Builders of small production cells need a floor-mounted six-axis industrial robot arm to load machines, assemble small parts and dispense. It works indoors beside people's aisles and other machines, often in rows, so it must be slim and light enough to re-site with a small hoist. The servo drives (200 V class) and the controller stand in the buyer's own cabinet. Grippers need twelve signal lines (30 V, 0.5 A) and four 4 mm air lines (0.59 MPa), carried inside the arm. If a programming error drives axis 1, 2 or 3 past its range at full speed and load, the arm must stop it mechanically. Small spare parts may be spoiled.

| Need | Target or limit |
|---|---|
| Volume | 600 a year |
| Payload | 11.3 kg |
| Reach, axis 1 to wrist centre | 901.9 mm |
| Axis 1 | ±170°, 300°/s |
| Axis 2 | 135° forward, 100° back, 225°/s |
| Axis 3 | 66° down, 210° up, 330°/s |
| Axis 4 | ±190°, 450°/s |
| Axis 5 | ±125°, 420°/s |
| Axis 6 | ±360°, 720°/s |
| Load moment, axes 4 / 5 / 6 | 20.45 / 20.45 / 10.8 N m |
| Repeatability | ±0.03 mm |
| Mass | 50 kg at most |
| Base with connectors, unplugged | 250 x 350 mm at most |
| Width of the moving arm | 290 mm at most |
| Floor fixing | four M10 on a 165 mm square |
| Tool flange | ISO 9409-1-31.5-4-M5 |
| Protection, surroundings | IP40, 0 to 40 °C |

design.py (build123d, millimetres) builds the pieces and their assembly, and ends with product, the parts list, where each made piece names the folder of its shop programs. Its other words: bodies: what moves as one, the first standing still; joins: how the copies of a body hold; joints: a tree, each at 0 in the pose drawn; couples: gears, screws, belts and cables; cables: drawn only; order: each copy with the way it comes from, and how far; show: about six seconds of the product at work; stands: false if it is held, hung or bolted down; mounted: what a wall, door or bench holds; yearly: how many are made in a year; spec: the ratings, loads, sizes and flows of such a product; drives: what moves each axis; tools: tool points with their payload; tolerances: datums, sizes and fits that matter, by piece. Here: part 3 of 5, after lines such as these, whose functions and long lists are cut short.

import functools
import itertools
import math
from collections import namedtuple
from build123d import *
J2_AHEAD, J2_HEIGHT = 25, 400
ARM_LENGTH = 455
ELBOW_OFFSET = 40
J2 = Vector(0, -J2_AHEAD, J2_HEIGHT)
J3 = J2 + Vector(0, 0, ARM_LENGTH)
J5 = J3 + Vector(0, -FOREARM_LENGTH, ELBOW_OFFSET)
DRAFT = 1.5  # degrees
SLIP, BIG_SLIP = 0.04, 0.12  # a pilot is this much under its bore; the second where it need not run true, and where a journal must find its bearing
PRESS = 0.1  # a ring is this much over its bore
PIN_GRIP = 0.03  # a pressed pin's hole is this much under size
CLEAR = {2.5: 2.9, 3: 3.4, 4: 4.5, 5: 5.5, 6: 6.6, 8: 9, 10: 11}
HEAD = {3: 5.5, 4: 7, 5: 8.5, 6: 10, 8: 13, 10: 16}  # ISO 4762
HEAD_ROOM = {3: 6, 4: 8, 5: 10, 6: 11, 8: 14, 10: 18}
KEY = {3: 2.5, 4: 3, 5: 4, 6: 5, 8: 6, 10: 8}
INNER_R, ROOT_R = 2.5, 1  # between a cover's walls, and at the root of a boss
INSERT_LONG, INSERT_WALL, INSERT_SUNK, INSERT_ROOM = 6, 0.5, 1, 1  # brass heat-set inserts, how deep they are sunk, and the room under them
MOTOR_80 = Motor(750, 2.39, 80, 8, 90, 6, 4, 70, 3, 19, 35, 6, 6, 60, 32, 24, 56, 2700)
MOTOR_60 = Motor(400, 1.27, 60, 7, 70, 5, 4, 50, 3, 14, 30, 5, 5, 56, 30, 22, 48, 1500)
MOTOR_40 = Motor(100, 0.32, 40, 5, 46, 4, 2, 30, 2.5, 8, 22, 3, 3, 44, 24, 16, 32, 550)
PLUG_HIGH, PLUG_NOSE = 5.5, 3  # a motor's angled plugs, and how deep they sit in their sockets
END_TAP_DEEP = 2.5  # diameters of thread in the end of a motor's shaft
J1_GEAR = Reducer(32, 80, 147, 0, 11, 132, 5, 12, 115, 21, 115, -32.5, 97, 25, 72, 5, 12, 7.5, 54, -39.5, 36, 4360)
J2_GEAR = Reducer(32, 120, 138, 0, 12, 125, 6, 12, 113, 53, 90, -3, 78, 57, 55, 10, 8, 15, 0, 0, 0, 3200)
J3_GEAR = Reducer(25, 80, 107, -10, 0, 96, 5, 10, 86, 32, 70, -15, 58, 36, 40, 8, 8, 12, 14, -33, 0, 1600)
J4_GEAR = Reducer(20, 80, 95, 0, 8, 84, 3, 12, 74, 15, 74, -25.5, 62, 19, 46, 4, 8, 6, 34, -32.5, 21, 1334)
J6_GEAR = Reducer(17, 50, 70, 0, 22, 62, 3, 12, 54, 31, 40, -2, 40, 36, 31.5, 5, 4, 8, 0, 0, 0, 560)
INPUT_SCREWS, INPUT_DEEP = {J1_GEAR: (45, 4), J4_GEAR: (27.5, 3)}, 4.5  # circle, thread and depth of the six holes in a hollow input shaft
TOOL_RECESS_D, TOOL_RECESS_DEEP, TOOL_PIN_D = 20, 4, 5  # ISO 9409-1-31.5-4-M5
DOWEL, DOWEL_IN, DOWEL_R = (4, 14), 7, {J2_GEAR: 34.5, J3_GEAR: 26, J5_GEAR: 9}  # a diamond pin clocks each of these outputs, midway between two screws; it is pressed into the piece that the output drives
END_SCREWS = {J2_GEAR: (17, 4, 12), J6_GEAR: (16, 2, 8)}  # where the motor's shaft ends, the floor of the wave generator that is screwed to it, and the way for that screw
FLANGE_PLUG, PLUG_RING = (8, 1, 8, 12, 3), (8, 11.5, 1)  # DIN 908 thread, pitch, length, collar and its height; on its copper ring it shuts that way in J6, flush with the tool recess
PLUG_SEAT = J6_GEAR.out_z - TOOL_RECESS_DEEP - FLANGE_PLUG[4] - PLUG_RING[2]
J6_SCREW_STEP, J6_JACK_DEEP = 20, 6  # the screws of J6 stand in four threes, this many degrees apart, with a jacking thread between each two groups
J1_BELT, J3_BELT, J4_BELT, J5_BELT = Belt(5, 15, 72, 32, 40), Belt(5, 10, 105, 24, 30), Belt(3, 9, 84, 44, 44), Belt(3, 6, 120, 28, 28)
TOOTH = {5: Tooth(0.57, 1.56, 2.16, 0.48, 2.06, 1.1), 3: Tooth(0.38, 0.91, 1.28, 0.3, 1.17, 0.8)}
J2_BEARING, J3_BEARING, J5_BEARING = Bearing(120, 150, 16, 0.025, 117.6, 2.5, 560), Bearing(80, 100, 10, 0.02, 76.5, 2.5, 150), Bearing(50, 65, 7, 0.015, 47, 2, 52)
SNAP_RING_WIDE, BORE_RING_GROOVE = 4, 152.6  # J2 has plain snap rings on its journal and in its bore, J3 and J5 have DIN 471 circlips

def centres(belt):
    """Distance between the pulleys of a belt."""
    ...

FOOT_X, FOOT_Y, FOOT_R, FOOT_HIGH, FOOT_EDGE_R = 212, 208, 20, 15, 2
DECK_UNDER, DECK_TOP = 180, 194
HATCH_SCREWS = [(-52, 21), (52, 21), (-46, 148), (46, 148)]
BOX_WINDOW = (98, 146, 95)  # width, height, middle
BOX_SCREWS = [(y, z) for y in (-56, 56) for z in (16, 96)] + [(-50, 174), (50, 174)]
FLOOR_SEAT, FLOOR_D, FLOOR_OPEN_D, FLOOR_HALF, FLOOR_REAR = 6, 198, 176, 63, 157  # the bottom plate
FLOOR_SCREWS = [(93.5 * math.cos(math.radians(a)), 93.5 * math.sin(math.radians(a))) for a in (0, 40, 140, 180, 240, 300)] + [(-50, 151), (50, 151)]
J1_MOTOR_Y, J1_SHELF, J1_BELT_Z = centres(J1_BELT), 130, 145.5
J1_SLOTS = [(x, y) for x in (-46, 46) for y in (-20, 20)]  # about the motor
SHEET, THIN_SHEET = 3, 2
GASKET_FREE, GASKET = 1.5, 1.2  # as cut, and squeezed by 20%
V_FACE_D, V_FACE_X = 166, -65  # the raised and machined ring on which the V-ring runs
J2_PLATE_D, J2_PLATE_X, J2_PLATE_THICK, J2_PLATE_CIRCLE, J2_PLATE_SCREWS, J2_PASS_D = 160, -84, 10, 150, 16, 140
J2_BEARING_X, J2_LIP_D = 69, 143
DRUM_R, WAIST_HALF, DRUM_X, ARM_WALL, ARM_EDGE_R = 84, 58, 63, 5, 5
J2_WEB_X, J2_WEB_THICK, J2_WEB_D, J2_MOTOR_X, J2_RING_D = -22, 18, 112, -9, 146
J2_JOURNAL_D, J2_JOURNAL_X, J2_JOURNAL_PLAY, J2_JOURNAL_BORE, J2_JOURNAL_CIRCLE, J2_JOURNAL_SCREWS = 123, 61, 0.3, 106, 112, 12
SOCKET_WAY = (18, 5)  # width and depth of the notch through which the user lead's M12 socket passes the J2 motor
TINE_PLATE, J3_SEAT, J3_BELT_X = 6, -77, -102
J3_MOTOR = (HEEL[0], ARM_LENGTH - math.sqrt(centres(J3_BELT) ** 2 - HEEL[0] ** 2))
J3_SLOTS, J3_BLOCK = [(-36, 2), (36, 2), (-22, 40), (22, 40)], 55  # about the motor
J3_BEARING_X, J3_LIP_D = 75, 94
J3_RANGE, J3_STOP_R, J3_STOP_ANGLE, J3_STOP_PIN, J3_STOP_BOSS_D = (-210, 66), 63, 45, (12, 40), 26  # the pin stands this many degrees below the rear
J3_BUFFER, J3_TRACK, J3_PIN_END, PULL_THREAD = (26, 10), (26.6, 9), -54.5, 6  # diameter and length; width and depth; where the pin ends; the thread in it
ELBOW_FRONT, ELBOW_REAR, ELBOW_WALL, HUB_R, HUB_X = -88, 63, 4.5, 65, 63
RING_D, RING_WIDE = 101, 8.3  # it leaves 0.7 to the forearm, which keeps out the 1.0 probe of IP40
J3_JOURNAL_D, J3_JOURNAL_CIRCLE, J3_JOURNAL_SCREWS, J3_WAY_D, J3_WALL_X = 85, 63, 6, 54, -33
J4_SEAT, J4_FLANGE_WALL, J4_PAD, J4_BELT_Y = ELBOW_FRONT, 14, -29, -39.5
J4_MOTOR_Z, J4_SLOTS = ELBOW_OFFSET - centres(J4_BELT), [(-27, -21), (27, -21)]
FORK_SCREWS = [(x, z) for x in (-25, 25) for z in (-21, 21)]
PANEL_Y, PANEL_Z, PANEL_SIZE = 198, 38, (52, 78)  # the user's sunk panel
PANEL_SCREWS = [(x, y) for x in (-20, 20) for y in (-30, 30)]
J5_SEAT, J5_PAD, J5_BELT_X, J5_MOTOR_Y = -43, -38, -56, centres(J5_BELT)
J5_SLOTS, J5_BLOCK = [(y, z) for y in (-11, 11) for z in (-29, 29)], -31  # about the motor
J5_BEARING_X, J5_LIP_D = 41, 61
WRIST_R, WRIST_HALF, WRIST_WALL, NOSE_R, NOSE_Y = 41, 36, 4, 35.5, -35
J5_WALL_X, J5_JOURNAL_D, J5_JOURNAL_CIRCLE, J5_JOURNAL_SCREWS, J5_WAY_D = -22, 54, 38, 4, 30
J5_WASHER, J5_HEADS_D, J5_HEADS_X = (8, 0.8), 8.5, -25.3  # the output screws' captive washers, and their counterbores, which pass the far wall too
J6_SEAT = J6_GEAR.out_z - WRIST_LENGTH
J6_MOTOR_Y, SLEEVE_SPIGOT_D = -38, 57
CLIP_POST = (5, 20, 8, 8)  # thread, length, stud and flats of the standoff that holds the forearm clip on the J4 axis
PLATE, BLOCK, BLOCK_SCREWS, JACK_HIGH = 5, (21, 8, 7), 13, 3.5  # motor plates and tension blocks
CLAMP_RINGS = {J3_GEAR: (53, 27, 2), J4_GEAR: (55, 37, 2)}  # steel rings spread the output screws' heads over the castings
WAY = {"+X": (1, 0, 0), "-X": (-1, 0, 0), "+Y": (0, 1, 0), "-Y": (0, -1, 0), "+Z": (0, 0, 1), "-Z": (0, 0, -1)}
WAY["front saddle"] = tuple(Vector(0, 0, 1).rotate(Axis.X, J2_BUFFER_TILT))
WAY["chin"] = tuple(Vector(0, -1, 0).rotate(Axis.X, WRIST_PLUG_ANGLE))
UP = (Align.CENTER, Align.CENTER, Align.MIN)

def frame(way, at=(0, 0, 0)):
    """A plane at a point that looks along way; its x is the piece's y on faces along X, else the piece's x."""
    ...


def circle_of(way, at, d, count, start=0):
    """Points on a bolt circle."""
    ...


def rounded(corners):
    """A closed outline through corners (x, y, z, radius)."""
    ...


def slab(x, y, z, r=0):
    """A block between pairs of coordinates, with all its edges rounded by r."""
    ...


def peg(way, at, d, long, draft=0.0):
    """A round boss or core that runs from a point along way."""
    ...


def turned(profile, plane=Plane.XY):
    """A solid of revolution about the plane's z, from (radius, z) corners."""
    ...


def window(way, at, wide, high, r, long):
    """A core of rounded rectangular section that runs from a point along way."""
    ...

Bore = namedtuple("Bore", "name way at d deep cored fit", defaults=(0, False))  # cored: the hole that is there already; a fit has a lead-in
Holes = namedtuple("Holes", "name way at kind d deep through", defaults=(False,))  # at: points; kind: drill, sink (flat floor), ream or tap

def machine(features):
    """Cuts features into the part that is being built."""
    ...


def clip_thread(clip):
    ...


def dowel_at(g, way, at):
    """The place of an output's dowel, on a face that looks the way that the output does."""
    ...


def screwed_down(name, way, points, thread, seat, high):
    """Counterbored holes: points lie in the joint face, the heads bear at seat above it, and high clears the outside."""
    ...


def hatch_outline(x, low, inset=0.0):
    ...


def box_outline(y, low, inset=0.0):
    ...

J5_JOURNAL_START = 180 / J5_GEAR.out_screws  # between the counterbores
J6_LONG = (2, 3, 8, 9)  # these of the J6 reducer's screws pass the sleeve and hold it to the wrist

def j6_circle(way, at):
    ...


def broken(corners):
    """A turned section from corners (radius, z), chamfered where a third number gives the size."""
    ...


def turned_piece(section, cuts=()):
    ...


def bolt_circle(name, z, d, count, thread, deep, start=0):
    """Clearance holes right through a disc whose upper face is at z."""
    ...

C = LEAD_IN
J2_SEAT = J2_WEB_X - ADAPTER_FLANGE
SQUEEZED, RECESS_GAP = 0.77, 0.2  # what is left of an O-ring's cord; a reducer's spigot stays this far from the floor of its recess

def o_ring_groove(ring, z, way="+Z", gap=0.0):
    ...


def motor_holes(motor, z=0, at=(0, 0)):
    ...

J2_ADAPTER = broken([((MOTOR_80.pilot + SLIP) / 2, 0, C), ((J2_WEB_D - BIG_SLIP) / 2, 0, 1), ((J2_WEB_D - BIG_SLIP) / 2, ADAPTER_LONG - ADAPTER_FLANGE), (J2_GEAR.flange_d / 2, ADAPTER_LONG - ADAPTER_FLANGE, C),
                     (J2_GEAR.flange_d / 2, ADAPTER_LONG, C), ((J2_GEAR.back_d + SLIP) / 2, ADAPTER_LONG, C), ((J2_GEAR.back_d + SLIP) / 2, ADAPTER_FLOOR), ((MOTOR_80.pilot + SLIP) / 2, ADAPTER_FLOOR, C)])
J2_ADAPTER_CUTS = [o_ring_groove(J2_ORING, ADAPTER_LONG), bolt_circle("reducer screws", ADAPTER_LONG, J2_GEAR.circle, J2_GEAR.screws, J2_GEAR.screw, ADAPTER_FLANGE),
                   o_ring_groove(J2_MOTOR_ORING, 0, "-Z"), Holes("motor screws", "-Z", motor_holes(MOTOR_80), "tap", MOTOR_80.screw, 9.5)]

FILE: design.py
def make_j2_motor_adapter():
    return turned_piece(J2_ADAPTER, J2_ADAPTER_CUTS)


J2_PILOT, J2_PLATE_PLAY = (26, 3), 0.1  # the rim is the only pilot between the reducer and the seat of the support bearing
J2_OUTPUT_ORING = (32, 2)  # between the pilot and the screws, it shuts in the grease that comes through the way for the end screw
J2_PLATE = broken([(0, -J2_PILOT[1]), ((J2_PILOT[0] - SLIP) / 2, -J2_PILOT[1], C), ((J2_PILOT[0] - SLIP) / 2, 0), ((J2_PLATE_D - J2_PLATE_PLAY) / 2, 0, 1), ((J2_PLATE_D - J2_PLATE_PLAY) / 2, J2_PLATE_THICK, C), (0, J2_PLATE_THICK)])
J2_PLATE_CUTS = [bolt_circle("output screws", J2_PLATE_THICK, J2_GEAR.out_circle, J2_GEAR.out_screws, J2_GEAR.out_screw, J2_PLATE_THICK),
                 bolt_circle("cheek screws", J2_PLATE_THICK, J2_PLATE_CIRCLE, J2_PLATE_SCREWS, 5, J2_PLATE_THICK, 180 / J2_PLATE_SCREWS),
                 Holes("output dowel", "+Z", dowel_at(J2_GEAR, "+Z", (0, 0, J2_PLATE_THICK)), "ream", DOWEL[0] - PIN_GRIP, J2_PLATE_THICK, True),
                 o_ring_groove(J2_OUTPUT_ORING, 0, "-Z")]


def make_j2_output_plate():
    return turned_piece(J2_PLATE, J2_PLATE_CUTS)


def bearing_neck(bearing, z, end):
    """A journal's seat from its shoulder at z, with the circlip's groove."""
    r, groove, top = (bearing.bore + bearing.grip) / 2, bearing.groove / 2, z + bearing.wide
    return [(r, z), (r, top), (groove, top), (groove, top + bearing.clip + 0.15), (r, top + bearing.clip + 0.15), (r, end, C)]


# The J2 journal is a sleeve. Its screws run through its wall, inside the bearing, and the guide's threads take a puller.
J2_JOURNAL_LONG, GUIDE_SCREWS = 29, 3
J2_JOURNAL_R = (J2_JOURNAL_D - J2_JOURNAL_PLAY) / 2
J2_JOURNAL = broken([(J2_JOURNAL_BORE / 2, 0, 0.3), (J2_JOURNAL_R, 0, C), (J2_JOURNAL_R, J2_BEARING_X - J2_JOURNAL_X), *bearing_neck(J2_BEARING, J2_BEARING_X - J2_JOURNAL_X, J2_JOURNAL_LONG), (J2_JOURNAL_BORE / 2, J2_JOURNAL_LONG, 0.2)])
J2_JOURNAL_CUTS = [bolt_circle("screws", J2_JOURNAL_LONG, J2_JOURNAL_CIRCLE, J2_JOURNAL_SCREWS, 3, J2_JOURNAL_LONG, 180 / J2_JOURNAL_SCREWS),
                   Holes("guide screws", "+Z", circle_of("+Z", (0, 0, J2_JOURNAL_LONG), J2_JOURNAL_CIRCLE, GUIDE_SCREWS, 90), "tap", 3, 7)]


def make_j2_journal():
    return turned_piece(J2_JOURNAL, J2_JOURNAL_CUTS)


# The guide lines the J2 journal, and its flange stands above all screw heads. The leads pass its web as a band of two layers, clear of the motor, and a shoe
# presses them to the lining. A gate opens the window to the middle hole: plugs and sockets are passed through that, before the guide goes over the encoder.
GUIDE_R, GUIDE_LONG, GUIDE_FLANGE, GUIDE_SEAT, GUIDE_WEB, GUIDE_WINDOW = 50, 38, 4, 2.2, 3, (10, 27)  # the window's width, and its degrees to either side
GUIDE_OUTER, GUIDE_HOLE_R, GUIDE_TAPER, GUIDE_BOSS_D = J2_JOURNAL_BORE / 2 - 0.15, MOTOR_80.encoder_d / 2 + 1.5, 0.35, 8  # the lining thins by the taper on either side
SHOE_R, SHOE_THICK, SHOE_ANGLE, SHOE_SLOT, SHOE_TRAVEL = 42.6, 5, 52, 3.6, 2
SHOE_SCREWS = [circle_of("+Z", (0, 0, 0), 73, 1, angle)[0] for angle in (232, 308)]
J2_GUIDE = broken([(GUIDE_R + GUIDE_TAPER, -GUIDE_LONG, 0.8), (GUIDE_OUTER - GUIDE_TAPER, -GUIDE_LONG, C), (GUIDE_OUTER, 0), (J2_JOURNAL_D / 2, 0), (J2_JOURNAL_D / 2 - 0.1, GUIDE_FLANGE, C),
                   (GUIDE_R + 0.1, GUIDE_FLANGE, 1), (GUIDE_R, -GUIDE_WEB / 2)])
GUIDE_HOLES = circle_of("+Z", (0, 0, 0), J2_JOURNAL_CIRCLE, GUIDE_SCREWS, 90)
J2_GUIDE_HOLES = [*screwed_down("screws", "+Z", GUIDE_HOLES, 3, GUIDE_SEAT, GUIDE_FLANGE),
                  Holes("heads of the journal's screws", "+Z", [(x, y, GUIDE_FLANGE) for x, y, _ in J2_JOURNAL_CUTS[0].at], "sink", HEAD_ROOM[3], GUIDE_FLANGE, True),
                  Holes("inserts for the shoe", "+Z", SHOE_SCREWS, "sink", 3 + 2 * INSERT_WALL, INSERT_LONG, True)]


def make_j2_cable_guide():
    (wide, angle), rim = GUIDE_WINDOW, GUIDE_R + 1
    with BuildPart() as guide:
        add(turned(J2_GUIDE))
        with BuildSketch() as web:
            Circle(rim)
            Polygon((0, 0), *(Vector(0, -2 * rim).rotate(Axis.Z, side * angle) for side in (-1, 1)), align=None, mode=Mode.SUBTRACT)
            Circle(GUIDE_R - wide)
            Circle(GUIDE_HOLE_R, mode=Mode.SUBTRACT)
            Rectangle(SOCKET_WAY[0], rim, align=(Align.CENTER, Align.MAX), mode=Mode.SUBTRACT)
            fillet([v for v in web.vertices() if v.Y < 0 and Vector(v).length < GUIDE_R], 3)
        extrude(amount=-GUIDE_WEB)
        fillet(guide.edges(Select.NEW).filter_by(GeomType.CIRCLE).filter_by(lambda e: abs(e.center().Z + GUIDE_WEB / 2) > 1), ROOT_R)
        add([peg("-Z", p, GUIDE_BOSS_D, INSERT_LONG, DRAFT) for p in SHOE_SCREWS])
        fillet(guide.edges(Select.NEW).filter_by_position(Axis.Z, -GUIDE_WEB - 0.1, -GUIDE_WEB + 0.1), ROOT_R)
        machine(J2_GUIDE_HOLES)
    return guide.part


def make_j2_cable_shoe():
    with BuildPart() as shoe:
        with BuildSketch() as outline:
            Circle(SHOE_R)
            Circle(GUIDE_HOLE_R + SHOE_TRAVEL / 2, mode=Mode.SUBTRACT)
            Polygon((0, 0), *(Vector(0, -2 * SHOE_R).rotate(Axis.Z, side * SHOE_ANGLE) for side in (-1, 1)), align=None, mode=Mode.INTERSECT)
            fillet(outline.vertices(), 3)
            with Locations(*(p[:2] for p in SHOE_SCREWS)):
                SlotOverall(SHOE_SLOT + SHOE_TRAVEL, SHOE_SLOT, rotation=90, mode=Mode.SUBTRACT)
        extrude(amount=SHOE_THICK)
    return shoe.part


def cup_journal(bearing, outer, way, floor, bore, shoulder, long):
    return broken([(way / 2, 0, C), ((outer - BIG_SLIP) / 2, 0, C), ((outer - BIG_SLIP) / 2, shoulder), *bearing_neck(bearing, shoulder, long), (bore / 2, long, 1), (bore / 2, floor), (way / 2, floor, C)])


J3_JOURNAL_X, J3_JOURNAL_FLOOR, J5_JOURNAL_X, J5_JOURNAL_FLOOR = HUB_X - 2, 6, WRIST_HALF - 1.5, 3
J3_JOURNAL = cup_journal(J3_BEARING, J3_JOURNAL_D, J3_WAY_D, J3_JOURNAL_FLOOR, 72, J3_BEARING_X - J3_JOURNAL_X, 32.6)
J3_JOURNAL_CUTS = [bolt_circle("screws", J3_JOURNAL_FLOOR, J3_JOURNAL_CIRCLE, J3_JOURNAL_SCREWS, 4, J3_JOURNAL_FLOOR)]
J5_JOURNAL = cup_journal(J5_BEARING, J5_JOURNAL_D, J5_WAY_D, J5_JOURNAL_FLOOR, 44, J5_BEARING_X - J5_JOURNAL_X, 19.4)
J5_JOURNAL_CUTS = [bolt_circle("screws", J5_JOURNAL_FLOOR, J5_JOURNAL_CIRCLE, J5_JOURNAL_SCREWS, 3, J5_JOURNAL_FLOOR, J5_JOURNAL_START)]


def make_j3_journal():
    return turned_piece(J3_JOURNAL, J3_JOURNAL_CUTS)


def make_j5_journal():
    return turned_piece(J5_JOURNAL, J5_JOURNAL_CUTS)


SLEEVE_LONG, SLEEVE_FLOOR, SLEEVE_SPIGOT, J6_ORING = NOSE_Y - J6_SEAT, NOSE_Y - J6_MOTOR_Y, 2.5, (35, 1.5)
SLEEVE_RECESS = SLEEVE_LONG + J6_GEAR.back - RECESS_GAP
J6_SLEEVE = broken([(27, -SLEEVE_SPIGOT, 0.3), ((SLEEVE_SPIGOT_D - SLIP) / 2, -SLEEVE_SPIGOT, C), ((SLEEVE_SPIGOT_D - SLIP) / 2, 0), (NOSE_R, 0, 0.3), (NOSE_R, SLEEVE_LONG, C), ((J6_GEAR.back_d + SLIP) / 2, SLEEVE_LONG, 0.3),
                    ((J6_GEAR.back_d + SLIP) / 2, SLEEVE_RECESS), ((MOTOR_40.pilot + SLIP) / 2, SLEEVE_RECESS), ((MOTOR_40.pilot + SLIP) / 2, SLEEVE_FLOOR, 0.3), (27, SLEEVE_FLOOR)])
J6_HOLES = j6_circle("+Z", (0, 0, SLEEVE_LONG))
J6_SLEEVE_CUTS = [o_ring_groove(J6_ORING, SLEEVE_RECESS, gap=RECESS_GAP), o_ring_groove(J6_ORING, SLEEVE_FLOOR, "-Z"),  # both lie inside all the screws
                  Holes("wrist screws", "+Z", [J6_HOLES[k] for k in J6_LONG], "drill", CLEAR[3], SLEEVE_LONG, True),
                  Holes("reducer screws", "+Z", [p for k, p in enumerate(J6_HOLES) if k not in J6_LONG], "tap", 3, SLEEVE_LONG, True),
                  Holes("motor screws", "+Z", circle_of("+Z", (0, 0, SLEEVE_LONG), MOTOR_40.circle, MOTOR_40.screws, -45), "tap", MOTOR_40.screw, SLEEVE_LONG - SLEEVE_FLOOR, True)]


def make_j6_sleeve():
    return turned_piece(J6_SLEEVE, J6_SLEEVE_CUTS)


BLUE_RING_BORE, V_RING_SEAT, V_RING_HIGH = J4_GEAR.flange_d - PRESS, 150, 6.5  # the blue ring is pressed on the J4 reducer's flange; the seal ring carries a V-ring VL-150
BLUE_RING_BAND = [-0.025, 0]  # its bore is held under size, so that it still grips the steel flange (h7) when the elbow is hot
J2_GAP = -V_FACE_X - WAIST_HALF
BLUE_RING = broken([(BLUE_RING_BORE / 2, 0, C), (RING_D / 2, 0, 0.3), (RING_D / 2, RING_WIDE, 0.8), (BLUE_RING_BORE / 2, RING_WIDE, 0.3)])
SEAL_RING = broken([(J2_PASS_D / 2, -5, 0.3), ((J2_RING_D + PRESS) / 2, -5, C), ((J2_RING_D + PRESS) / 2, 0), (V_RING_SEAT / 2, 0, 0.3), (V_RING_SEAT / 2, J2_GAP - 1.5, C), (J2_PASS_D / 2, J2_GAP - 1.5, C)])


def make_blue_ring():
    return turned_piece(BLUE_RING)


def make_j2_seal_ring():
    return turned_piece(SEAL_RING)


def pulley_d(belt, teeth):
    return teeth * belt.pitch / math.pi - 2 * TOOTH[belt.pitch].land


def toothed_bar(belt, teeth, low, high):
    """HTD teeth: round grooves between rounded tips."""
    tooth, r = TOOTH[belt.pitch], pulley_d(belt, teeth) / 2
    with BuildPart(mode=Mode.PRIVATE) as bar:
        with BuildSketch(Plane.XY.offset(low)) as section:
            Circle(r)
            with PolarLocations(r - tooth.deep + tooth.groove, teeth):
                Circle(tooth.groove, mode=Mode.SUBTRACT)
            fillet(section.vertices(), tooth.tip)
        extrude(amount=high - low)
    return bar.part


HollowPulley = namedtuple("HollowPulley", "gear belt recess web long")
J1_PULLEY, J4_PULLEY = HollowPulley(J1_GEAR, J1_BELT, 3, 8, 18), HollowPulley(J4_GEAR, J4_BELT, 2, 6, 21.5)


def hollow_pulley_cuts(p):
    """The reducer's input shaft ends at z = 0, in the recess."""
    circle, thread = INPUT_SCREWS[p.gear]
    return [Bore("shaft seat", "+Z", (0, 0, p.recess), p.gear.in_d + SLIP, p.recess, 0, True), Bore("cable way", "+Z", (0, 0, 0), p.gear.bore + 0.5, p.web + 0.5), bolt_circle("screws", 0, circle, 6, thread, p.web),
            Bore("room for the heads", "-Z", (0, 0, -p.long), circle + HEAD_ROOM[thread], p.long - p.web)]


def hollow_pulley(p):
    with BuildPart() as pulley:
        add(toothed_bar(p.belt, p.belt.gear_teeth, -p.long, p.recess))
        machine(hollow_pulley_cuts(p))
    return pulley.part


def make_j1_pulley():
    return hollow_pulley(J1_PULLEY)


def make_j4_pulley():
    return hollow_pulley(J4_PULLEY)


# ================================================================ flat pieces
# outline: corners (x, y, radius); openings: (x, y, width, height, radius), cut with the outline; cuts: machined afterwards
Plate = namedtuple("Plate", "thick outline openings cuts", defaults=((),))


def round_holes(points, d):
    return [(x, y, d, d, d / 2) for x, y, *_ in points]


def both_halves(right):
    return right + [(-x, y, r) for x, y, r in right[::-1]]


def flat_piece(plate):
    with BuildPart() as piece:
        with BuildSketch():
            add(Face(rounded([(x, y, 0, r) for x, y, r in plate.outline])))
            for x, y, wide, high, r in plate.openings:
                with Locations((x, y)):
                    if wide == high == 2 * r:
                        Circle(r, mode=Mode.SUBTRACT)
                    else:
                        RectangleRounded(wide, high, r - 0.01, mode=Mode.SUBTRACT)
        extrude(amount=plate.thick)
        machine(plate.cuts)
    return piece.part


def motor_plate(motor, thick, right, slots, thread, *more):
    """The motor lies against z = 0; the slots let the plate slide along y to tension the belt."""
    return Plate(thick, both_halves(right), [(x, y, CLEAR[thread], CLEAR[thread] + 3, CLEAR[thread] / 2) for x, y in slots],
                 [Bore("motor pilot", "+Z", (0, 0, thick), motor.pilot + SLIP, thick + 0.5, motor.pilot - 1), Holes("motor screws", "+Z", motor_holes(motor, thick), "tap", motor.screw, thick, True), *more])


J1_MOTOR_PLATE = motor_plate(MOTOR_80, 6, [(52.5, -43, 6), (52.5, 43, 12)], J1_SLOTS, 5)
J3_MOTOR_PLATE = motor_plate(MOTOR_60, PLATE, [(41.5, -34, 28), (41.5, 25, 20), (29, 49, 6)], [(-y, z) for y, z in J3_SLOTS], 4)
J4_PLATE_FOOT = -29
J4_MOTOR_PLATE = motor_plate(MOTOR_40, PLATE, [(33, J4_PLATE_FOOT, 6), (33, -14, 3), (22, -14, 3), (22, 22, 4)], J4_SLOTS, 4, Holes("draw screw", "-Y", [(0, J4_PLATE_FOOT, PLATE / 2)], "tap", 3, 10.5))
J5_MOTOR_PLATE = motor_plate(MOTOR_40, PLATE, [(35, -23, 4), (35, 23, 4)], [(z, y) for y, z in J5_SLOTS], 4)


def make_j1_motor_plate():
    return flat_piece(J1_MOTOR_PLATE)


def make_j3_motor_plate():
    return flat_piece(J3_MOTOR_PLATE)


def make_j4_motor_plate():
    return flat_piece(J4_MOTOR_PLATE)


def make_j5_motor_plate():
    return flat_piece(J5_MOTOR_PLATE)


def clamp_ring(g):
    outer, bore, thick = CLAMP_RINGS[g]
    with BuildPart() as ring:
        with BuildSketch():
            Circle(outer / 2)
            Circle(bore / 2, mode=Mode.SUBTRACT)
            with PolarLocations(g.out_circle / 2, g.out_screws):
                Circle(CLEAR[g.out_screw] / 2, mode=Mode.SUBTRACT)
        extrude(amount=thick)
    return ring.part


def make_j3_clamp_ring():
    return clamp_ring(J3_GEAR)


def make_j4_clamp_ring():
    return clamp_ring(J4_GEAR)


BLOCK_CUTS = [Holes("screws", "+Z", circle_of("+Z", (0, 0, BLOCK[2]), BLOCK_SCREWS, 2), "drill", CLEAR[3], BLOCK[2], True), Holes("jack screw", "+Y", [(0, BLOCK[1] / 2, JACK_HIGH)], "tap", 4, BLOCK[1], True)]


def make_tension_block():
    with BuildPart() as block:
        Box(*BLOCK, align=UP)
        machine(BLOCK_CUTS)
    return block.part


HATCH_PLATE = Plate(SHEET, [(y, z, r) for _, y, z, r in hatch_outline(0, FOOT_HIGH + 0.5, 1)], round_holes(HATCH_SCREWS, CLEAR[4]))
HATCH_GASKET = Plate(GASKET_FREE, HATCH_PLATE.outline, [*HATCH_PLATE.openings, (0, 85, 84, 116, 14)])


def make_hatch_plate():
    return flat_piece(HATCH_PLATE)


def make_hatch_gasket():
    return flat_piece(HATCH_GASKET)


# The connector plate is seen from behind, so its x is the robot's -x. Main connector: size 10B, cut-out 35 x 65, screws on 32 x 83. Encoder socket: M23, in a hole for M20.
MAIN_AT, MAIN_CUTOUT, MAIN_SCREWS = (-22, 96), (35, 65), [(x, y) for x in (-16, 16) for y in (-41.5, 41.5)]
BASE_SOCKET, BASE_UNIONS, ENCODER_SOCKET = (26, 140), [(x, y) for y in (108, 88) for x in (17, 35)], (26, 58)
BAR_SIZE, BAR_Z, BAR_WAYS, BAR_STUDS = (66, 10, 8), 31, (-15, -5, 5, 15), (-27, 27)  # the earth bar behind the plate
EARTH_STUDS = [(x, BAR_Z) for x in BAR_STUDS]
SOCKET_THREAD, UNION_THREAD, ENCODER_THREAD, SOCKET_BEHIND = 12, 10, 20, 10
CONNECTOR_PLATE = Plate(SHEET, [(x, z, r) for x, _, z, r in box_outline(0, FLOOR_SEAT, 1)],
                        [*round_holes(BOX_SCREWS, CLEAR[4]), (*MAIN_AT, *MAIN_CUTOUT, 3), *round_holes([BASE_SOCKET], SOCKET_THREAD + 0.3), *round_holes(BASE_UNIONS, UNION_THREAD + 0.3), *round_holes(EARTH_STUDS, CLEAR[5]),
                         *round_holes([ENCODER_SOCKET], ENCODER_THREAD + 0.3), *round_holes([(MAIN_AT[0] + x, MAIN_AT[1] + y) for x, y in MAIN_SCREWS], CLEAR[4])])
CONNECTOR_GASKET = Plate(GASKET_FREE, CONNECTOR_PLATE.outline, [*round_holes(BOX_SCREWS, CLEAR[4]), (0, BOX_WINDOW[2], *BOX_WINDOW[:2], 14)])


def make_connector_plate():
    return flat_piece(CONNECTOR_PLATE)


def make_connector_gasket():
    return flat_piece(CONNECTOR_GASKET)


BOARD_SIZE, BOARD_THICK, BOARD_AT, BOARD_LIFT = (52, 70), 1.6, (44, -12), 8
BOARD_HOLES = [(x * (BOARD_SIZE[0] / 2 - 4), y * (BOARD_SIZE[1] / 2 - 4)) for x in (-1, 1) for y in (-1, 1)]
BOARD_HOLE_D, BOARD_R, BOARD_PLUG = 3.2, 3, (15, 12)
CELL_X, CELL_HOLES, CELL_HOLE_D = -9, [(6, 23.25), (-6, -23.25)], 2.6  # the AA holder and its eyelets
STANDOFF_D = 4.2
BOARD_POSTS = [(BOARD_AT[0] + x, BOARD_AT[1] + y) for x, y in BOARD_HOLES]
FLOOR_OPENINGS = round_holes(FLOOR_SCREWS, CLEAR[4]) + round_holes(BOARD_POSTS, STANDOFF_D)


def make_bottom_plate():
    with BuildPart() as plate:
        with BuildSketch():
            Circle(FLOOR_D / 2)
            with Locations((0, FLOOR_REAR / 2 + 20)):
                RectangleRounded(2 * FLOOR_HALF, FLOOR_REAR - 40, 10)
            for x, y, d, *_ in FLOOR_OPENINGS:
                with Locations((x, y)):
                    Circle(d / 2, mode=Mode.SUBTRACT)
        extrude(amount=THIN_SHEET)
    return plate.part


def make_battery_board():
    with BuildPart() as board:
        with BuildSketch():
            RectangleRounded(*BOARD_SIZE, BOARD_R)
            with Locations(*BOARD_HOLES):
                Circle(BOARD_HOLE_D / 2, mode=Mode.SUBTRACT)
            with Locations((CELL_X, 0)), Locations(*CELL_HOLES):
                Circle(CELL_HOLE_D / 2, mode=Mode.SUBTRACT)
        extrude(amount=BOARD_THICK)
    return board.part


def oblong(wide, high, r):
    return both_halves([(wide / 2, -high / 2, r), (wide / 2, high / 2, r)])


PANEL_SOCKET, PANEL_UNIONS = (0, -20), [(x, y) for y in (2, 20) for x in (-8, 8)]
USER_PANEL = Plate(SHEET, oblong(*PANEL_SIZE, 8), [*round_holes(PANEL_SCREWS, CLEAR[3]), *round_holes([PANEL_SOCKET], SOCKET_THREAD + 0.3), *round_holes(PANEL_UNIONS, UNION_THREAD + 0.3)])
FORK_PLATE = Plate(THIN_SHEET, oblong(60, 53, 4), round_holes(FORK_SCREWS, CLEAR[3]))
RATING_PLATE, RATING_AT = Plate(0.8, oblong(36, 72, 2), []), (120, 84)


def make_user_panel():
    return flat_piece(USER_PANEL)


def make_fork_plate():
    return flat_piece(FORK_PLATE)


def make_rating_plate():
    return flat_piece(RATING_PLATE)


# ================================================================ bought pieces
BUTTON = {3: (5.7, 1.65, 2), 4: (7.6, 2.2, 2.5), 6: (10.5, 3.3, 4)}  # ISO 7380: head, its height, key


@functools.cache
def make_screw(name):
    """ISO 4762 socket cap, ISO 7380 button head, ISO 4026 set screw, or ISO 10644: a socket cap with a captive washer."""
    norm, size = name.split(" M")
    d, long = map(int, size.split("x"))
    tip = [(0, -long), (0.39 * d, -long), (d / 2, 0.12 * d - long), (d / 2, 0)]
    if norm == "ISO4762":
        top, key, head = d, KEY[d], [(HEAD[d] / 2, 0), (HEAD[d] / 2, 0.9 * d), (HEAD[d] / 2 - 0.1 * d, d)]
    elif norm == "ISO10644":
        across, thick = J5_WASHER
        top, key = thick + d, KEY[d]
        head = [(across / 2, 0), (across / 2, thick), (HEAD[d] / 2, thick), (HEAD[d] / 2, top - 0.1 * d), (HEAD[d] / 2 - 0.1 * d, top)]
        tip = [(r, min(z + thick, 0) if z else 0) for r, z in tip]
    elif norm == "ISO7380":
        across, top, key = BUTTON[d]
        head = [(across / 2, 0), (across / 2, 0.15 * top), (0.42 * across, 0.55 * top), (0.23 * across, top)]
    else:
        top, key, head = 0, d / 2, []
    with BuildPart() as screw:
        add(turned([*tip, *head, (0, top)]))
        with BuildSketch(Plane.XY.offset(top)):
            RegularPolygon(key / 2, 6, major_radius=False)
        extrude(amount=-0.55 * (top or d), mode=Mode.SUBTRACT)
    return screw.part


@functools.cache
def make_nut(thread, flats, high):
    with BuildPart() as nut:
        with BuildSketch():
            RegularPolygon(flats / 2, 6, major_radius=False)
            Circle(thread / 2, mode=Mode.SUBTRACT)
        extrude(amount=high)
    return nut.part


def make_insert(thread):
    """Its mouth is at z = 0."""
    bore, r = thread / 2, thread / 2 + INSERT_WALL
    return turned_piece([(bore, -INSERT_LONG), (r, -INSERT_LONG), (r, 0), (bore, 0)])


def make_dowel(d, long):
    return turned_piece(broken([(0, 0), (d / 2, 0, d / 10), (d / 2, long, d / 10), (0, long)]))


def make_output_dowel():
    """Its head is relieved to two lands, which face along y."""
    r, land, waist = DOWEL[0] / 2, 0.1 * DOWEL[0], 0.4 * DOWEL[0]
    with BuildPart() as pin:
        add(make_dowel(*DOWEL))
        with BuildSketch():
            Rectangle(4 * r, 4 * r)
            Polygon((waist, 0), (land, r), (land, r + 1), (-land, r + 1), (-land, r), (-waist, 0), (-land, -r), (-land, -r - 1), (land, -r - 1), (land, -r), align=None, mode=Mode.SUBTRACT)
        extrude(amount=DOWEL_IN, mode=Mode.SUBTRACT)
    return pin.part


def make_j3_stop_pin():
    """Its outer end, at z = 0, has a thread for a puller."""
    d, long = J3_STOP_PIN
    return turned_piece(broken([(0, 2 * PULL_THREAD), (PULL_THREAD / 2, 2 * PULL_THREAD), (PULL_THREAD / 2, 0), (d / 2, 0, C), (d / 2, long, d / 10), (0, long)]))


def make_flange_plug():
    """Its collar bears at z = 0."""
    d, _, long, collar, high = FLANGE_PLUG
    with BuildPart() as plug:
        add(turned(broken([(0, -long), (d / 2, -long, C), (d / 2, 0), (collar / 2, 0), (collar / 2, high, 0.3), (0, high)])))
        with BuildSketch(Plane.XY.offset(high)):
            RegularPolygon(d / 4, 6, major_radius=False)
        extrude(amount=-d / 2, mode=Mode.SUBTRACT)
    return plug.part


def make_tube(bore, outer, long):
    return turned_piece([(bore / 2, 0), (outer / 2, 0), (outer / 2, long), (bore / 2, long)])


def make_o_ring(bore, cord):
    with BuildPart() as ring:
        Torus((bore + cord) / 2, cord / 2)
    return ring.part


def parallel_key(d, key, z0, z1, play=0.0):
    """DIN 6885 key of a shaft, on its +x side, or the keyway for it."""
    return slab((0, d / 2 + 0.42 * key + 4 * play), (-key / 2 - play / 2, key / 2 + play / 2), (z0, z1))


@functools.cache
def make_motor_stator(m):
    """The flange's face is z = 0, and the shaft points up."""
    with BuildPart() as stator:
        with BuildSketch():
            Rectangle(m.frame, m.frame)
            Circle(m.circle / 2 + 0.875 * m.screw, mode=Mode.INTERSECT)
        extrude(amount=-m.stator)
        Cylinder(m.pilot / 2, m.pilot_high, align=UP)
        add([peg("-Z", p, HEAD_ROOM[m.screw] + 1.5, m.stator) for p in circle_of("+Z", (0, 0, -m.flange), m.circle + 1, 4, 45)], mode=Mode.SUBTRACT)
        add([peg("-Z", p, CLEAR[m.screw], m.flange) for p in motor_holes(m)], mode=Mode.SUBTRACT)
        add([peg("-Z", (0, 0, m.pilot_high), m.shaft + 0.2, m.stator + m.pilot_high), peg("-Z", (0, 0, -m.flange - 4), 0.55 * m.frame + 0.8, m.stator - m.flange - 8)], mode=Mode.SUBTRACT)
    return stator.part


@functools.cache
def make_motor_rotor(m):
    low = -m.stator - m.brake - m.encoder / 2
    with BuildPart() as rotor:
        add(turned_piece(broken([(0, low), (m.shaft / 2, low), (m.shaft / 2, 4.3 - m.stator), (0.275 * m.frame, 4.3 - m.stator), (0.275 * m.frame, -m.flange - 4.3), (m.shaft / 2, -m.flange - 4.3), (m.shaft / 2, m.shaft_long, C), (0, m.shaft_long)])))
        add(parallel_key(m.shaft, m.key, 0.4 * m.shaft_long, m.shaft_long - 1.5))
        add(peg("-Z", (0, 0, m.shaft_long), m.end_tap, END_TAP_DEEP * m.end_tap), mode=Mode.SUBTRACT)
    return rotor.part


def motor_sockets(m):
    """The mouths of the power and the encoder socket, on the brake's +y side."""
    return [Vector(side * 0.11 * m.frame, m.frame / 2 - 0.5, -m.stator - 0.42 * m.brake) for side in (-1, 1)]


def plug_size(m):
    return 0.2 * m.frame, 0.68 * m.brake


def plug_nose(m, at, k):
    """The power plug's (k = 0) is long and narrow and the encoder plug's short and wide, so that neither enters the other's socket. One corner is cut off."""
    wide, long = plug_size(m)
    wide, long = (0.4 * wide, 0.3 * long) if k else (0.25 * wide, 0.43 * long)
    corners = [(wide, -long), (wide, long - 2), (wide - 2, long), (-wide, long), (-wide, -long)]
    return Solid.extrude(Face(Wire.make_polygon([at + Vector(x, 0, z) for x, z in corners])), (0, -PLUG_NOSE, 0))


@functools.cache
def make_motor_plug(m, k):
    with BuildPart() as plug:
        add([window("+Y", (0, 0, 0), *plug_size(m), 1.5, PLUG_HIGH), plug_nose(m, Vector(), k)])
    return plug.part


@functools.cache
def make_motor_brake(m):
    with BuildPart() as brake:
        add(peg("-Z", (0, 0, -m.stator), m.frame - 4, m.brake))
        add([window("-Y", p, *plug_size(m), 1.5, 8) for p in motor_sockets(m)])
        add([plug_nose(m, p, k) for k, p in enumerate(motor_sockets(m))], mode=Mode.SUBTRACT)
        Hole(m.shaft / 2 + 0.1, m.stator + m.brake)
    return brake.part


@functools.cache
def make_motor_encoder(m):
    top = -m.stator - m.brake
    return turned_piece(broken([(0, top - m.encoder), (m.encoder_d / 2, top - m.encoder, 3), (m.encoder_d / 2, top), (m.shaft / 2 + 0.3, top), (m.shaft / 2 + 0.3, top - m.encoder / 2 - 0.5), (0, top - m.encoder / 2 - 0.5)]))


def gear_insides(g):
    """Radius of the flexspline, z of its open end, z of the output's inner face, and the input shaft's radius."""
    cup = 1.27 * g.size
    return cup, g.low + 2 if cup > g.back_d / 2 else g.back + (2 if g.in_d else 0.5), g.out_z - g.out_deep - 2, g.bore / 2 + 0.11 * g.size + 0.5 if g.bore else g.in_d / 2


def flange_holes(g, z):
    return j6_circle("+Z", (0, 0, z)) if g is J6_GEAR else circle_of("+Z", (0, 0, z), g.circle, g.screws)


def make_gear_housing(g):
    """Circular spline, and the outer ring of the crossed roller bearing."""
    cup, low, under, shaft = gear_insides(g)
    mouth, rim = shaft + 0.2 if g.in_d else g.back_d / 2 - 4, 1 if g is J6_GEAR else 0.3
    back = [(cup + 0.4, low - 0.5), (mouth, low - 0.5), (mouth, g.back)] if mouth < cup else [(cup + 0.4, g.back)]
    section = broken([*back, (g.back_d / 2, g.back, 0.4), (g.back_d / 2, g.low), (g.flange_d / 2, g.low, 0.3), (g.flange_d / 2, g.high, rim), (g.front_d / 2, g.high), (g.front_d / 2, g.front, max(rim, C)),
                      (g.out_d / 2 + 0.3, g.front), (g.out_d / 2 + 0.3, under - 0.3), (min(cup, g.out_d / 2) - 1.7, under - 0.3), (min(cup, g.out_d / 2) - 1.7, under - 0.7), (cup + 0.4, under - 0.7)])
    jacks = [Holes("jacking threads", "+Z", circle_of("+Z", (0, 0, g.high), g.circle, 4), "tap", g.screw, J6_JACK_DEEP)] * (g is J6_GEAR)
    return turned_piece(section, [Holes("screws", "+Z", flange_holes(g, g.high), "drill", CLEAR[g.screw], g.high - g.low, True), *jacks])

def output_holes(g):
    return circle_of("+Z", (0, 0, g.out_z), g.out_circle, g.out_screws, 45 * (g is J6_GEAR))


def make_gear_output(g):
    """Flexspline, and the inner ring of the crossed roller bearing. That of J6 is the tool flange, ISO 9409-1-31.5-4-M5."""
    cup, low, under, shaft = gear_insides(g)
    bore, neck = (shaft + 0.2) * bool(g.bore), min(cup, g.out_d / 2) - 2
    section = broken([(bore, under - 2), (cup - 0.8, under - 2), (cup - 0.8, low), (cup, low), (cup, under - 1), (neck, under - 1), (neck, under), (g.out_d / 2, under), (g.out_d / 2, g.out_z, C), (bore, g.out_z)])
    cuts = [Holes("threads", "+Z", output_holes(g), "sink", g.out_screw, g.out_deep)]
    if g in DOWEL_R:
        cuts += [Holes("dowel", "+Z", dowel_at(g, "+Z", (0, 0, g.out_z)), "sink", DOWEL[0] + SLIP / 2, DOWEL_IN)]
    if g in END_SCREWS:
        cuts += [Holes("way for the end screw", "+Z", [(0, 0, g.out_z)], "drill", END_SCREWS[g][2], g.out_z - under + 2, True)]
    if g is J2_GEAR:
        cuts += [Bore("pilot", "+Z", (0, 0, g.out_z), J2_PILOT[0], J2_PILOT[1] + 1, 0, True)]
    if g is J6_GEAR:
        cuts += [Bore("tool recess", "+Z", (0, 0, g.out_z), TOOL_RECESS_D, TOOL_RECESS_DEEP, 0, True), Holes("tool pin", "+Z", [(0, g.out_circle / 2, g.out_z)], "sink", TOOL_PIN_D, 6),
                 Holes("seat of the plug", "+Z", [(0, 0, g.out_z)], "sink", FLANGE_PLUG[3] + 1, g.out_z - PLUG_SEAT)]
    return turned_piece(section, cuts)


def input_holes(g):
    return circle_of("+Z", (0, 0, g.in_z), INPUT_SCREWS[g][0], 6)


def make_gear_input(g, motor=None):
    """Wave generator: on a hollow shaft, on a keyed shaft, or bored for the motor's own and screwed to its end."""
    cup, low, under, shaft = gear_insides(g)
    cam, top = cup - 1.1, min(low + 0.45 * g.size, under - 2.4)
    with BuildPart() as generator:
        if g.bore:
            add(turned([(g.bore / 2, g.in_z), (g.in_d / 2, g.in_z), (g.in_d / 2, g.back - 0.4), (shaft, g.back - 0.4), (shaft, low), (cam, low), (cam, top), (shaft, top), (shaft, g.out_z - 1), (g.bore / 2, g.out_z - 1)]))
            add([peg("+Z", p, INPUT_SCREWS[g][1], INPUT_DEEP) for p in input_holes(g)], mode=Mode.SUBTRACT)
        elif g.in_d:
            add(turned(broken([(0, g.in_z), (shaft, g.in_z, C), (shaft, low), (cam, low), (cam, top), (0, top)])))
            add(parallel_key(g.in_d, motor.key, g.in_z + 1.5, g.back - 1.5))
        else:
            (end, floor, _), hub, hole = END_SCREWS[g], 0.9 * motor.shaft, CLEAR[motor.end_tap] / 2
            add(turned(broken([(motor.shaft / 2, low, C), (cam, low), (cam, top), (hub, top), (hub, end + floor), (hole, end + floor), (hole, end), (motor.shaft / 2, end)])))
            add(parallel_key(motor.shaft, motor.key, low - 1, end - 0.5, 0.04), mode=Mode.SUBTRACT)
    return generator.part


def stock_pulley_wide(belt):
    return belt.wide + 1.2, 1.4 if belt.pitch == 5 else 0.8


@functools.cache
def make_stock_pulley(belt, teeth, motor, flanged=True):
    """Keyed, with a set screw between its teeth; z = 0 is the belt's middle. Only the motors' pulleys have flanges, so that a belt slides on and off the other."""
    (face, flange), d = stock_pulley_wide(belt), pulley_d(belt, teeth)
    with BuildPart() as pulley:
        add(toothed_bar(belt, teeth, -face / 2, face / 2))
        if flanged:
            add([peg(way, (0, 0, side * face / 2), d + 1.3 * belt.pitch, flange) for side, way in ((1, "+Z"), (-1, "-Z"))])
        Hole(motor.shaft / 2)
        add([parallel_key(motor.shaft, motor.key, -face, face, 0.04), peg("+Y", (0, 0, 0), 4, d)], mode=Mode.SUBTRACT)
    return pulley.part


def belt_layout(belt):
    """Pitch radii, the lean of the runs and their length. The motor's pulley is at the origin, the reducer's on +x."""
    r1, r2 = (n * belt.pitch / (2 * math.pi) for n in (belt.motor_teeth, belt.gear_teeth))
    lean = math.asin((r1 - r2) / centres(belt))
    return r1, r2, lean, centres(belt) * math.cos(lean)


def along_belt(belt, s, h):
    """The point that lies s along the loop and h outside the pitch line."""
    (r1, r2, a, run), far = belt_layout(belt), centres(belt)
    wrap = r2 * (math.pi - 2 * a)
    if s < run:
        return (r1 + h) * math.sin(a) + s * math.cos(a), (r1 + h) * math.cos(a) - s * math.sin(a)
    if s < run + wrap:
        return far + (r2 + h) * math.sin(a + (s - run) / r2), (r2 + h) * math.cos(a + (s - run) / r2)
    if s < 2 * run + wrap:
        return far + (r2 + h) * math.sin(a) - (s - run - wrap) * math.cos(a), -(r2 + h) * math.cos(a) - (s - run - wrap) * math.sin(a)
    turn = (s - 2 * run - wrap) / r1 - a
    return -(r1 + h) * math.sin(turn), -(r1 + h) * math.cos(turn)


def make_belt(belt):
    (r1, r2, a, run), tooth = belt_layout(belt), TOOTH[belt.pitch]
    half = [(0.4 * tooth.groove, -tooth.land - tooth.high), (0.95 * tooth.groove, 0.03 - tooth.land)]  # the round teeth are drawn with straight flanks
    teeth = [along_belt(belt, (k + 0.5) * belt.pitch + u, h) for k in range(belt.teeth) for u, h in [(-u, h) for u, h in half[::-1]] + half]
    (x1, y1), (x2, y2) = along_belt(belt, 0, tooth.back), along_belt(belt, run, tooth.back)
    with BuildPart() as loop:
        with BuildSketch():
            with BuildLine():
                Line((x1, y1), (x2, y2))
                ThreePointArc((x2, y2), (centres(belt) + r2 + tooth.back, 0), (x2, -y2))
                Line((x2, -y2), (x1, -y1))
                ThreePointArc((x1, -y1), (-r1 - tooth.back, 0), (x1, y1))
            make_face()
            Polygon(*teeth[::-1], align=None, mode=Mode.SUBTRACT)
        extrude(amount=belt.wide / 2, both=True)
    return loop.part


def make_bearing_inner(b):
    return turned_piece(broken([(b.bore / 2, 0, C), (b.bore / 2 + 0.14 * (b.outer - b.bore), 0), (b.bore / 2 + 0.14 * (b.outer - b.bore), b.wide), (b.bore / 2, b.wide, C)]))


def make_bearing_outer(b):
    """With the balls and both seals, which lie below the rings' faces."""
    seal, ring = b.bore / 2 + 0.14 * (b.outer - b.bore) + 0.1, b.outer / 2 - 0.13 * (b.outer - b.bore)
    return turned_piece(broken([(seal, 0.5), (ring, 0.5), (ring, 0), (b.outer / 2, 0, C), (b.outer / 2, b.wide, C), (ring, b.wide), (ring, b.wide - 0.5), (seal, b.wide - 0.5)]))


def make_circlip(b):
    wide = 0.3 * (b.outer - b.bore) + 1
    with BuildPart() as clip:
        with BuildSketch():
            with Locations((0, 0.2 * wide)):
                Circle(b.groove / 2 + 0.8 * wide)
            with Locations((0, -b.groove / 2 - wide / 2 + 0.3)):
                Rectangle(4 * wide, wide)
            Circle(b.groove / 2, mode=Mode.SUBTRACT)
            with Locations((0, -b.groove / 2)):
                Rectangle(1.2 * wide, 4 * wide, mode=Mode.SUBTRACT)
        extrude(amount=b.clip)
    return clip.part


def make_snap_ring(bore, thick):
    with BuildPart() as ring:
        with BuildSketch():
            Circle(bore / 2 + SNAP_RING_WIDE)
            Circle(bore / 2, mode=Mode.SUBTRACT)
            with Locations((0, -bore / 2)):
                Rectangle(4 * SNAP_RING_WIDE, 4 * SNAP_RING_WIDE, mode=Mode.SUBTRACT)
        extrude(amount=thick)
    return ring.part


def clip_sizes(clip):
    """Width and thickness of a nylon P-clip's band, and how far its screw stands from the bundle."""
    return (12, 1.4, clip.d / 2 + 8) if clip.d > 12 else (10, 1.2, clip.d / 2 + 8)


def make_clip(clip):
    """The lower leg lies on z = 0, the bundle runs along y, and the screw stands on the +x side."""
    wide, thick, reach = clip_sizes(clip)
    loop, bend, end = (clip.d + thick) / 2, 1 + thick / 2, reach + wide / 2
    middle, upper = loop + thick / 2, 1.5 * thick + 0.2
    fall = math.degrees(math.asin((middle - upper - bend) / (loop + bend)))
    knee = (loop + bend) * math.cos(math.radians(fall))
    with BuildPart() as band:
        with BuildLine(Plane.XZ) as path:
            Line((end, thick / 2), (0, thick / 2))
            CenterArc((0, middle), loop, -90, -270 - fall)
            CenterArc((knee, upper + bend), bend, 180 - fall, 90 + fall)
            Line((knee, upper), (end, upper))
        with BuildSketch(Plane((end, 0, thick / 2), (0, 1, 0), (-1, 0, 0))):
            Rectangle(wide, thick)
        sweep(path=path.line)
        with Locations((reach, 0)):
            Cylinder({4: 4.4, 5: 5.3}[clip_thread(clip)] / 2, 10, mode=Mode.SUBTRACT)
        fillet(band.edges().filter_by(Axis.Z).group_by(Axis.X)[-1], 0.4 * wide)
    return band.part


MAIN_FLANGE, MAIN_BODY, MAIN_BEHIND, LEVER_PIVOT = (43, 93, 4), (43, 73, 29), 8, (28, 14)


def latch_lever():
    """A bow with a hook on either side."""
    hook = [(24, 8), (33, 7), (46, 17), (52, 28), (48, 37), (31, 43), (17, 40), (17, 36), (21, 37), (26, 35), (26, 30), (22, 29), (21, 17)]
    with BuildPart() as lever:
        with BuildSketch(*(Plane.YZ.offset(x) for x in (MAIN_BODY[0] / 2, -MAIN_BODY[0] / 2 - 2.5))):
            Polygon(*hook, align=None)
        extrude(amount=2.5)
        add(slab((-MAIN_BODY[0] / 2, MAIN_BODY[0] / 2), (46.5, 50), (26, 32)))
    return lever.part


def make_main_connector():
    """Size 10B bulkhead housing with its two levers; it stands on z = 0. Its insert has 42 pins in a shroud, so that the cabinet's live cable ends in sockets"""
    lever = latch_lever()
    with BuildPart() as housing:
        add([window("+Z", (0, 0, 0), *MAIN_FLANGE[:2], 4, MAIN_FLANGE[2]), window("+Z", (0, 0, 0), *MAIN_BODY[:2], 5, MAIN_BODY[2])])
        add([peg("+X", (-MAIN_BODY[0] / 2 - 3.5, side * LEVER_PIVOT[0], LEVER_PIVOT[1]), 5, MAIN_BODY[0] + 7) for side in (-1, 1)])
        add(window("-Z", (0, 0, 0), MAIN_CUTOUT[0] - 1, MAIN_CUTOUT[1] - 1, 3, MAIN_BEHIND))
        add(window("+Z", (0, 0, MAIN_BODY[2] - 10), 35, 65, 3, 10), mode=Mode.SUBTRACT)
        add(window("+Z", (0, 0, MAIN_BODY[2] - 10), 27, 50, 2, 13))
        add(window("+Z", (0, 0, MAIN_BODY[2] - 4), 25, 48, 1, 7), mode=Mode.SUBTRACT)
        with Locations((0, 0, MAIN_BODY[2] - 4)):
            with GridLocations(4.2, 6.5, 6, 7):
                Cylinder(0.8, 6, align=UP)
        add([peg("+Z", (x, y, 0), CLEAR[4], MAIN_FLANGE[2]) for x, y in MAIN_SCREWS], mode=Mode.SUBTRACT)
        add([lever, lever.rotate(Axis.Z, 180)])
    return housing.part


LOCK_WASHER, LUG_THICK, SPLICE = (5.3, 10, 0.6), 0.8, (3, 4.4, 8)


def make_earth_lug():
    """Ring terminal for 1.5 mm2; its barrel points to +x."""
    with BuildPart() as lug:
        with BuildSketch():
            Circle(5)
            with Locations((8, 0)):
                Rectangle(12, 4)
            Circle(LOCK_WASHER[0] / 2, mode=Mode.SUBTRACT)
        extrude(amount=LUG_THICK)
        add(peg("+X", (8, 0, 2.2), 4, 7))
    return lug.part


def make_earth_bar():
    """Its back is z = 0. The leads enter from the front, and each is held by a screw from above."""
    long, high, deep = BAR_SIZE
    with BuildPart() as bar:
        Box(long, high, deep, align=UP)
        add([peg("+Y", (x, high / 2, deep / 2), HEAD[4], 3) for x in BAR_WAYS])
        add([peg("+Z", (x, 0, 0), LOCK_WASHER[0], deep) for x in BAR_STUDS], mode=Mode.SUBTRACT)
        add([peg("+Z", (x, 0, 1), 4, deep) for x in BAR_WAYS], mode=Mode.SUBTRACT)
    return bar.part


def make_user_socket():
    """M12 A-coded, 12 pins; its hexagon lies behind the panel, under z = 0, and passes the J4 cable tube."""
    with BuildPart() as socket:
        add(make_nut(4, 14, 4).moved(Pos(0, 0, -4)))
        add(turned([(0, -SOCKET_BEHIND), (SOCKET_THREAD / 2, -SOCKET_BEHIND), (SOCKET_THREAD / 2, 16), (5, 16), (5, 9), (4, 9), (4, 15), (0, 15)]))
    return socket.part


def make_encoder_socket():
    """M23, 19 pins; its hexagon stands on z = 0."""
    with BuildPart() as socket:
        add(make_nut(4, 25, 4))
        add(turned([(0, -SOCKET_BEHIND), (ENCODER_THREAD / 2, -SOCKET_BEHIND), (ENCODER_THREAD / 2, 0), (11.5, 0), (11.5, 20), (9.5, 20), (9.5, 9), (8, 9), (8, 17), (0, 17)]))
    return socket.part


# The in-line connectors: the poles of the power plug, and the place of the key rib, which differs from axis to axis
Lead = namedtuple("Lead", "poles key")
J2_LEAD, J3_LEAD, J6_LEAD = Lead(10, 1), Lead(10, 3.8), Lead(6, 6.6)
LEAD_LONG, LEAD_HIGH, LEAD_MIDDLE, LEAD_GAP, LEAD_PLUG_LONG, LEAD_RIB = 18, 12, 5.5, 7, 8, 1.2


def lead_nose_size(c, k):
    """Middle, width and height. The encoder's nose (k = 1) is too high for the power's cavity, and the power's too wide for the encoder's."""
    wide, high = (8.6, 8.6) if k else (1.5 * c.poles + 1, 7.4)
    return (2 * k - 1) * (LEAD_GAP + wide) / 2, wide, high


def lead_nose(c, k):
    x, wide, high = lead_nose_size(c, k)
    left, top, deep = x - wide / 2, LEAD_MIDDLE + high / 2, (0, LEAD_LONG / 2)
    return [slab((left, left + wide), deep, (top - high, top)), slab((left + c.key, left + c.key + LEAD_RIB), deep, (top, top + LEAD_RIB))]


def make_lead_socket(c):
    """It ends a motor's own two short leads, and takes the harness' two plugs from +y."""
    ends = [x + math.copysign(wide / 2 + 1.5, x) for x, wide, _ in (lead_nose_size(c, k) for k in (0, 1))]
    with BuildPart() as socket:
        add(slab(ends, (-LEAD_LONG / 2, LEAD_LONG / 2), (0, LEAD_HIGH)))
        Hole(CLEAR[4] / 2)
        add(lead_nose(c, 0) + lead_nose(c, 1), mode=Mode.SUBTRACT)
    return socket.part


def make_lead_plug(c, k):
    x, wide, high = lead_nose_size(c, k)
    with BuildPart() as plug:
        add([window("+Y", (x, LEAD_LONG / 2, LEAD_MIDDLE), wide + 1, high + 1, 0.6, LEAD_PLUG_LONG), *lead_nose(c, k)])
    return plug.part


BUSH_LONG, BUSH_SQUEEZE = 8, 1
BUSH_HOLES = [(-4.6, 4.6, 4), (-4.6, -4.6, 4), (0, 10, 3)]  # where the power, the encoder and the earth lead pass, and their diameters


def make_wrist_bush():
    """A slit insert of a cable gland; each hole grips its lead."""
    with BuildPart() as bush:
        add(turned_piece(broken([(0, 0), (J5_WAY_D / 2 + BUSH_SQUEEZE, 0, C), (J5_WAY_D / 2 + BUSH_SQUEEZE, BUSH_LONG, C), (0, BUSH_LONG)])))
        for x, y, d in BUSH_HOLES:
            with Locations((x, y)):
                Hole(d / 2 - 0.1)
    return bush.part


def make_v_ring():
    """Its bore is 2 % under its seat; the lip is drawn as the cheek bends it back."""
    r, rim = 0.98 * V_RING_SEAT / 2, V_RING_SEAT / 2 + V_RING_HIGH
    return turned_piece([(r, 0), (rim, 0), (rim, 3.4), (r + 3.3, 4.2), (rim, J2_GAP - 0.7), (rim - 0.5, J2_GAP + 0.2), (r, 5.5)])


def make_clip_post():
    """Its stud points down from z = 0."""
    d, long, stud, flats = CLIP_POST
    with BuildPart() as post:
        with BuildSketch():
            RegularPolygon(flats / 2, 6, major_radius=False)
        extrude(amount=long)
        add(peg("-Z", (0, 0, 0), d, stud))
        add(peg("-Z", (0, 0, long), d, 2 * d), mode=Mode.SUBTRACT)
    return post.part


def make_air_union():
    """Bulkhead union, push-in for 4 mm tube at both ends."""
    with BuildPart() as union:
        add(make_nut(6, 12, 4))
        add(turned([(2, -13), (4, -13), (4, -11), (UNION_THREAD / 2, -11), (UNION_THREAD / 2, 8.5), (3.5, 8.5), (3.5, 9.5), (4.5, 9.5), (4.5, 11), (2, 11), (2, 1), (1.25, 1), (1.25, -3), (2, -3)]))
    return union.part


# ================================================================ where everything stands
FLOOR, FLIP = Rot(0, 0, -90), Rot(180, 0, 0)
SHOULDER, ARM, ELBOW, FOREARM = (FLOOR * Pos(p) for p in ((0, 0, J2_HEIGHT), J2, J3, J5))
LINK = {"base": FLOOR, "shoulder": SHOULDER, "upper arm": ARM, "elbow": ELBOW, "forearm": FOREARM, "wrist": FOREARM}


def on(link, way, at=(0, 0, 0), turn=0):
    return link * frame(way, at).location * Rot(0, 0, turn)


def spots(link, way, points, lift=0.0):
    """Places for screws whose heads bear lift above the points."""
    return [on(link, way, Vector(*p) + Vector(WAY[way]) * lift) for p in points]


J1_AT, J2_AT, J3_AT = on(FLOOR, "+Z", (0, 0, DECK_TOP)), on(ARM, "-X", (J2_SEAT, 0, 0)), on(ARM, "+X", (J3_SEAT, 0, ARM_LENGTH))
J4_AT, J5_AT, J6_AT = on(ELBOW, "-Y", (0, J4_SEAT, ELBOW_OFFSET)), on(FOREARM, "+X", (J5_SEAT, 0, 0)), on(FOREARM, "-Y", (0, J6_SEAT, 0))
J1_PLATE_AT = FLOOR * Pos(0, J1_MOTOR_Y, J1_SHELF - J1_MOTOR_PLATE.thick)
J3_PLATE_AT = on(ARM, "-X", (J3_SEAT, *J3_MOTOR), 180)
J4_PLATE_AT = on(ELBOW, "-Y", (0, J4_PAD + PLATE, J4_MOTOR_Z))
J5_PLATE_AT = on(FOREARM, "-X", (J5_PAD, J5_MOTOR_Y, 0), -90)
J1_MOTOR_AT, J3_MOTOR_AT, J4_MOTOR_AT, J5_MOTOR_AT = J1_PLATE_AT * Rot(0, 0, 180), J3_PLATE_AT * Rot(0, 0, 180), J4_PLATE_AT, J5_PLATE_AT
J2_ADAPTER_AT, J6_SLEEVE_AT = on(ARM, "-X", (J2_MOTOR_X, 0, 0)), on(FOREARM, "-Y", (0, NOSE_Y, 0))
J2_MOTOR_AT, J6_MOTOR_AT = J2_ADAPTER_AT * Rot(0, 0, 90), on(FOREARM, "-Y", (0, J6_MOTOR_Y, 0), -90)
Stage = namedtuple("Stage", "belt motor_pulley gear_pulley rotor input")


def belt_stage(belt, motor_at, gear_at, level):
    """Places of a belt and of its pulleys and their shafts, turned until the teeth mesh; level is the belt's middle above the motor's face."""
    (r1, r2, a, run), start = belt_layout(belt), (motor_at * Pos(0, 0, level)).position
    up, gear = Plane(motor_at).z_dir, Plane(gear_at)
    lie = Plane(start, gear.origin - start - up * (gear.origin - start).dot(up), up).location
    first = lie * Rot(0, 0, 90 + math.degrees(belt.pitch / 2 / r1 - a))
    second = lie * Pos(centres(belt), 0, 0) * Rot(0, 0, 90 + math.degrees((run - belt.pitch / 2) / r2 - a))
    shaft = Plane(gear.origin, Plane(second).x_dir, gear.z_dir).location
    return Stage(lie, first, Plane(second.position, Plane(second).x_dir, gear.z_dir).location, first * Pos(0, 0, -level), shaft)


J1_STAGE = belt_stage(J1_BELT, J1_MOTOR_AT, J1_AT, J1_BELT_Z - J1_SHELF + J1_MOTOR_PLATE.thick)
J3_STAGE = belt_stage(J3_BELT, J3_MOTOR_AT, J3_AT, J3_SEAT - J3_BELT_X)
J4_STAGE = belt_stage(J4_BELT, J4_MOTOR_AT, J4_AT, J4_PAD + PLATE - J4_BELT_Y)
J5_STAGE = belt_stage(J5_BELT, J5_MOTOR_AT, J5_AT, J5_PAD - J5_BELT_X)
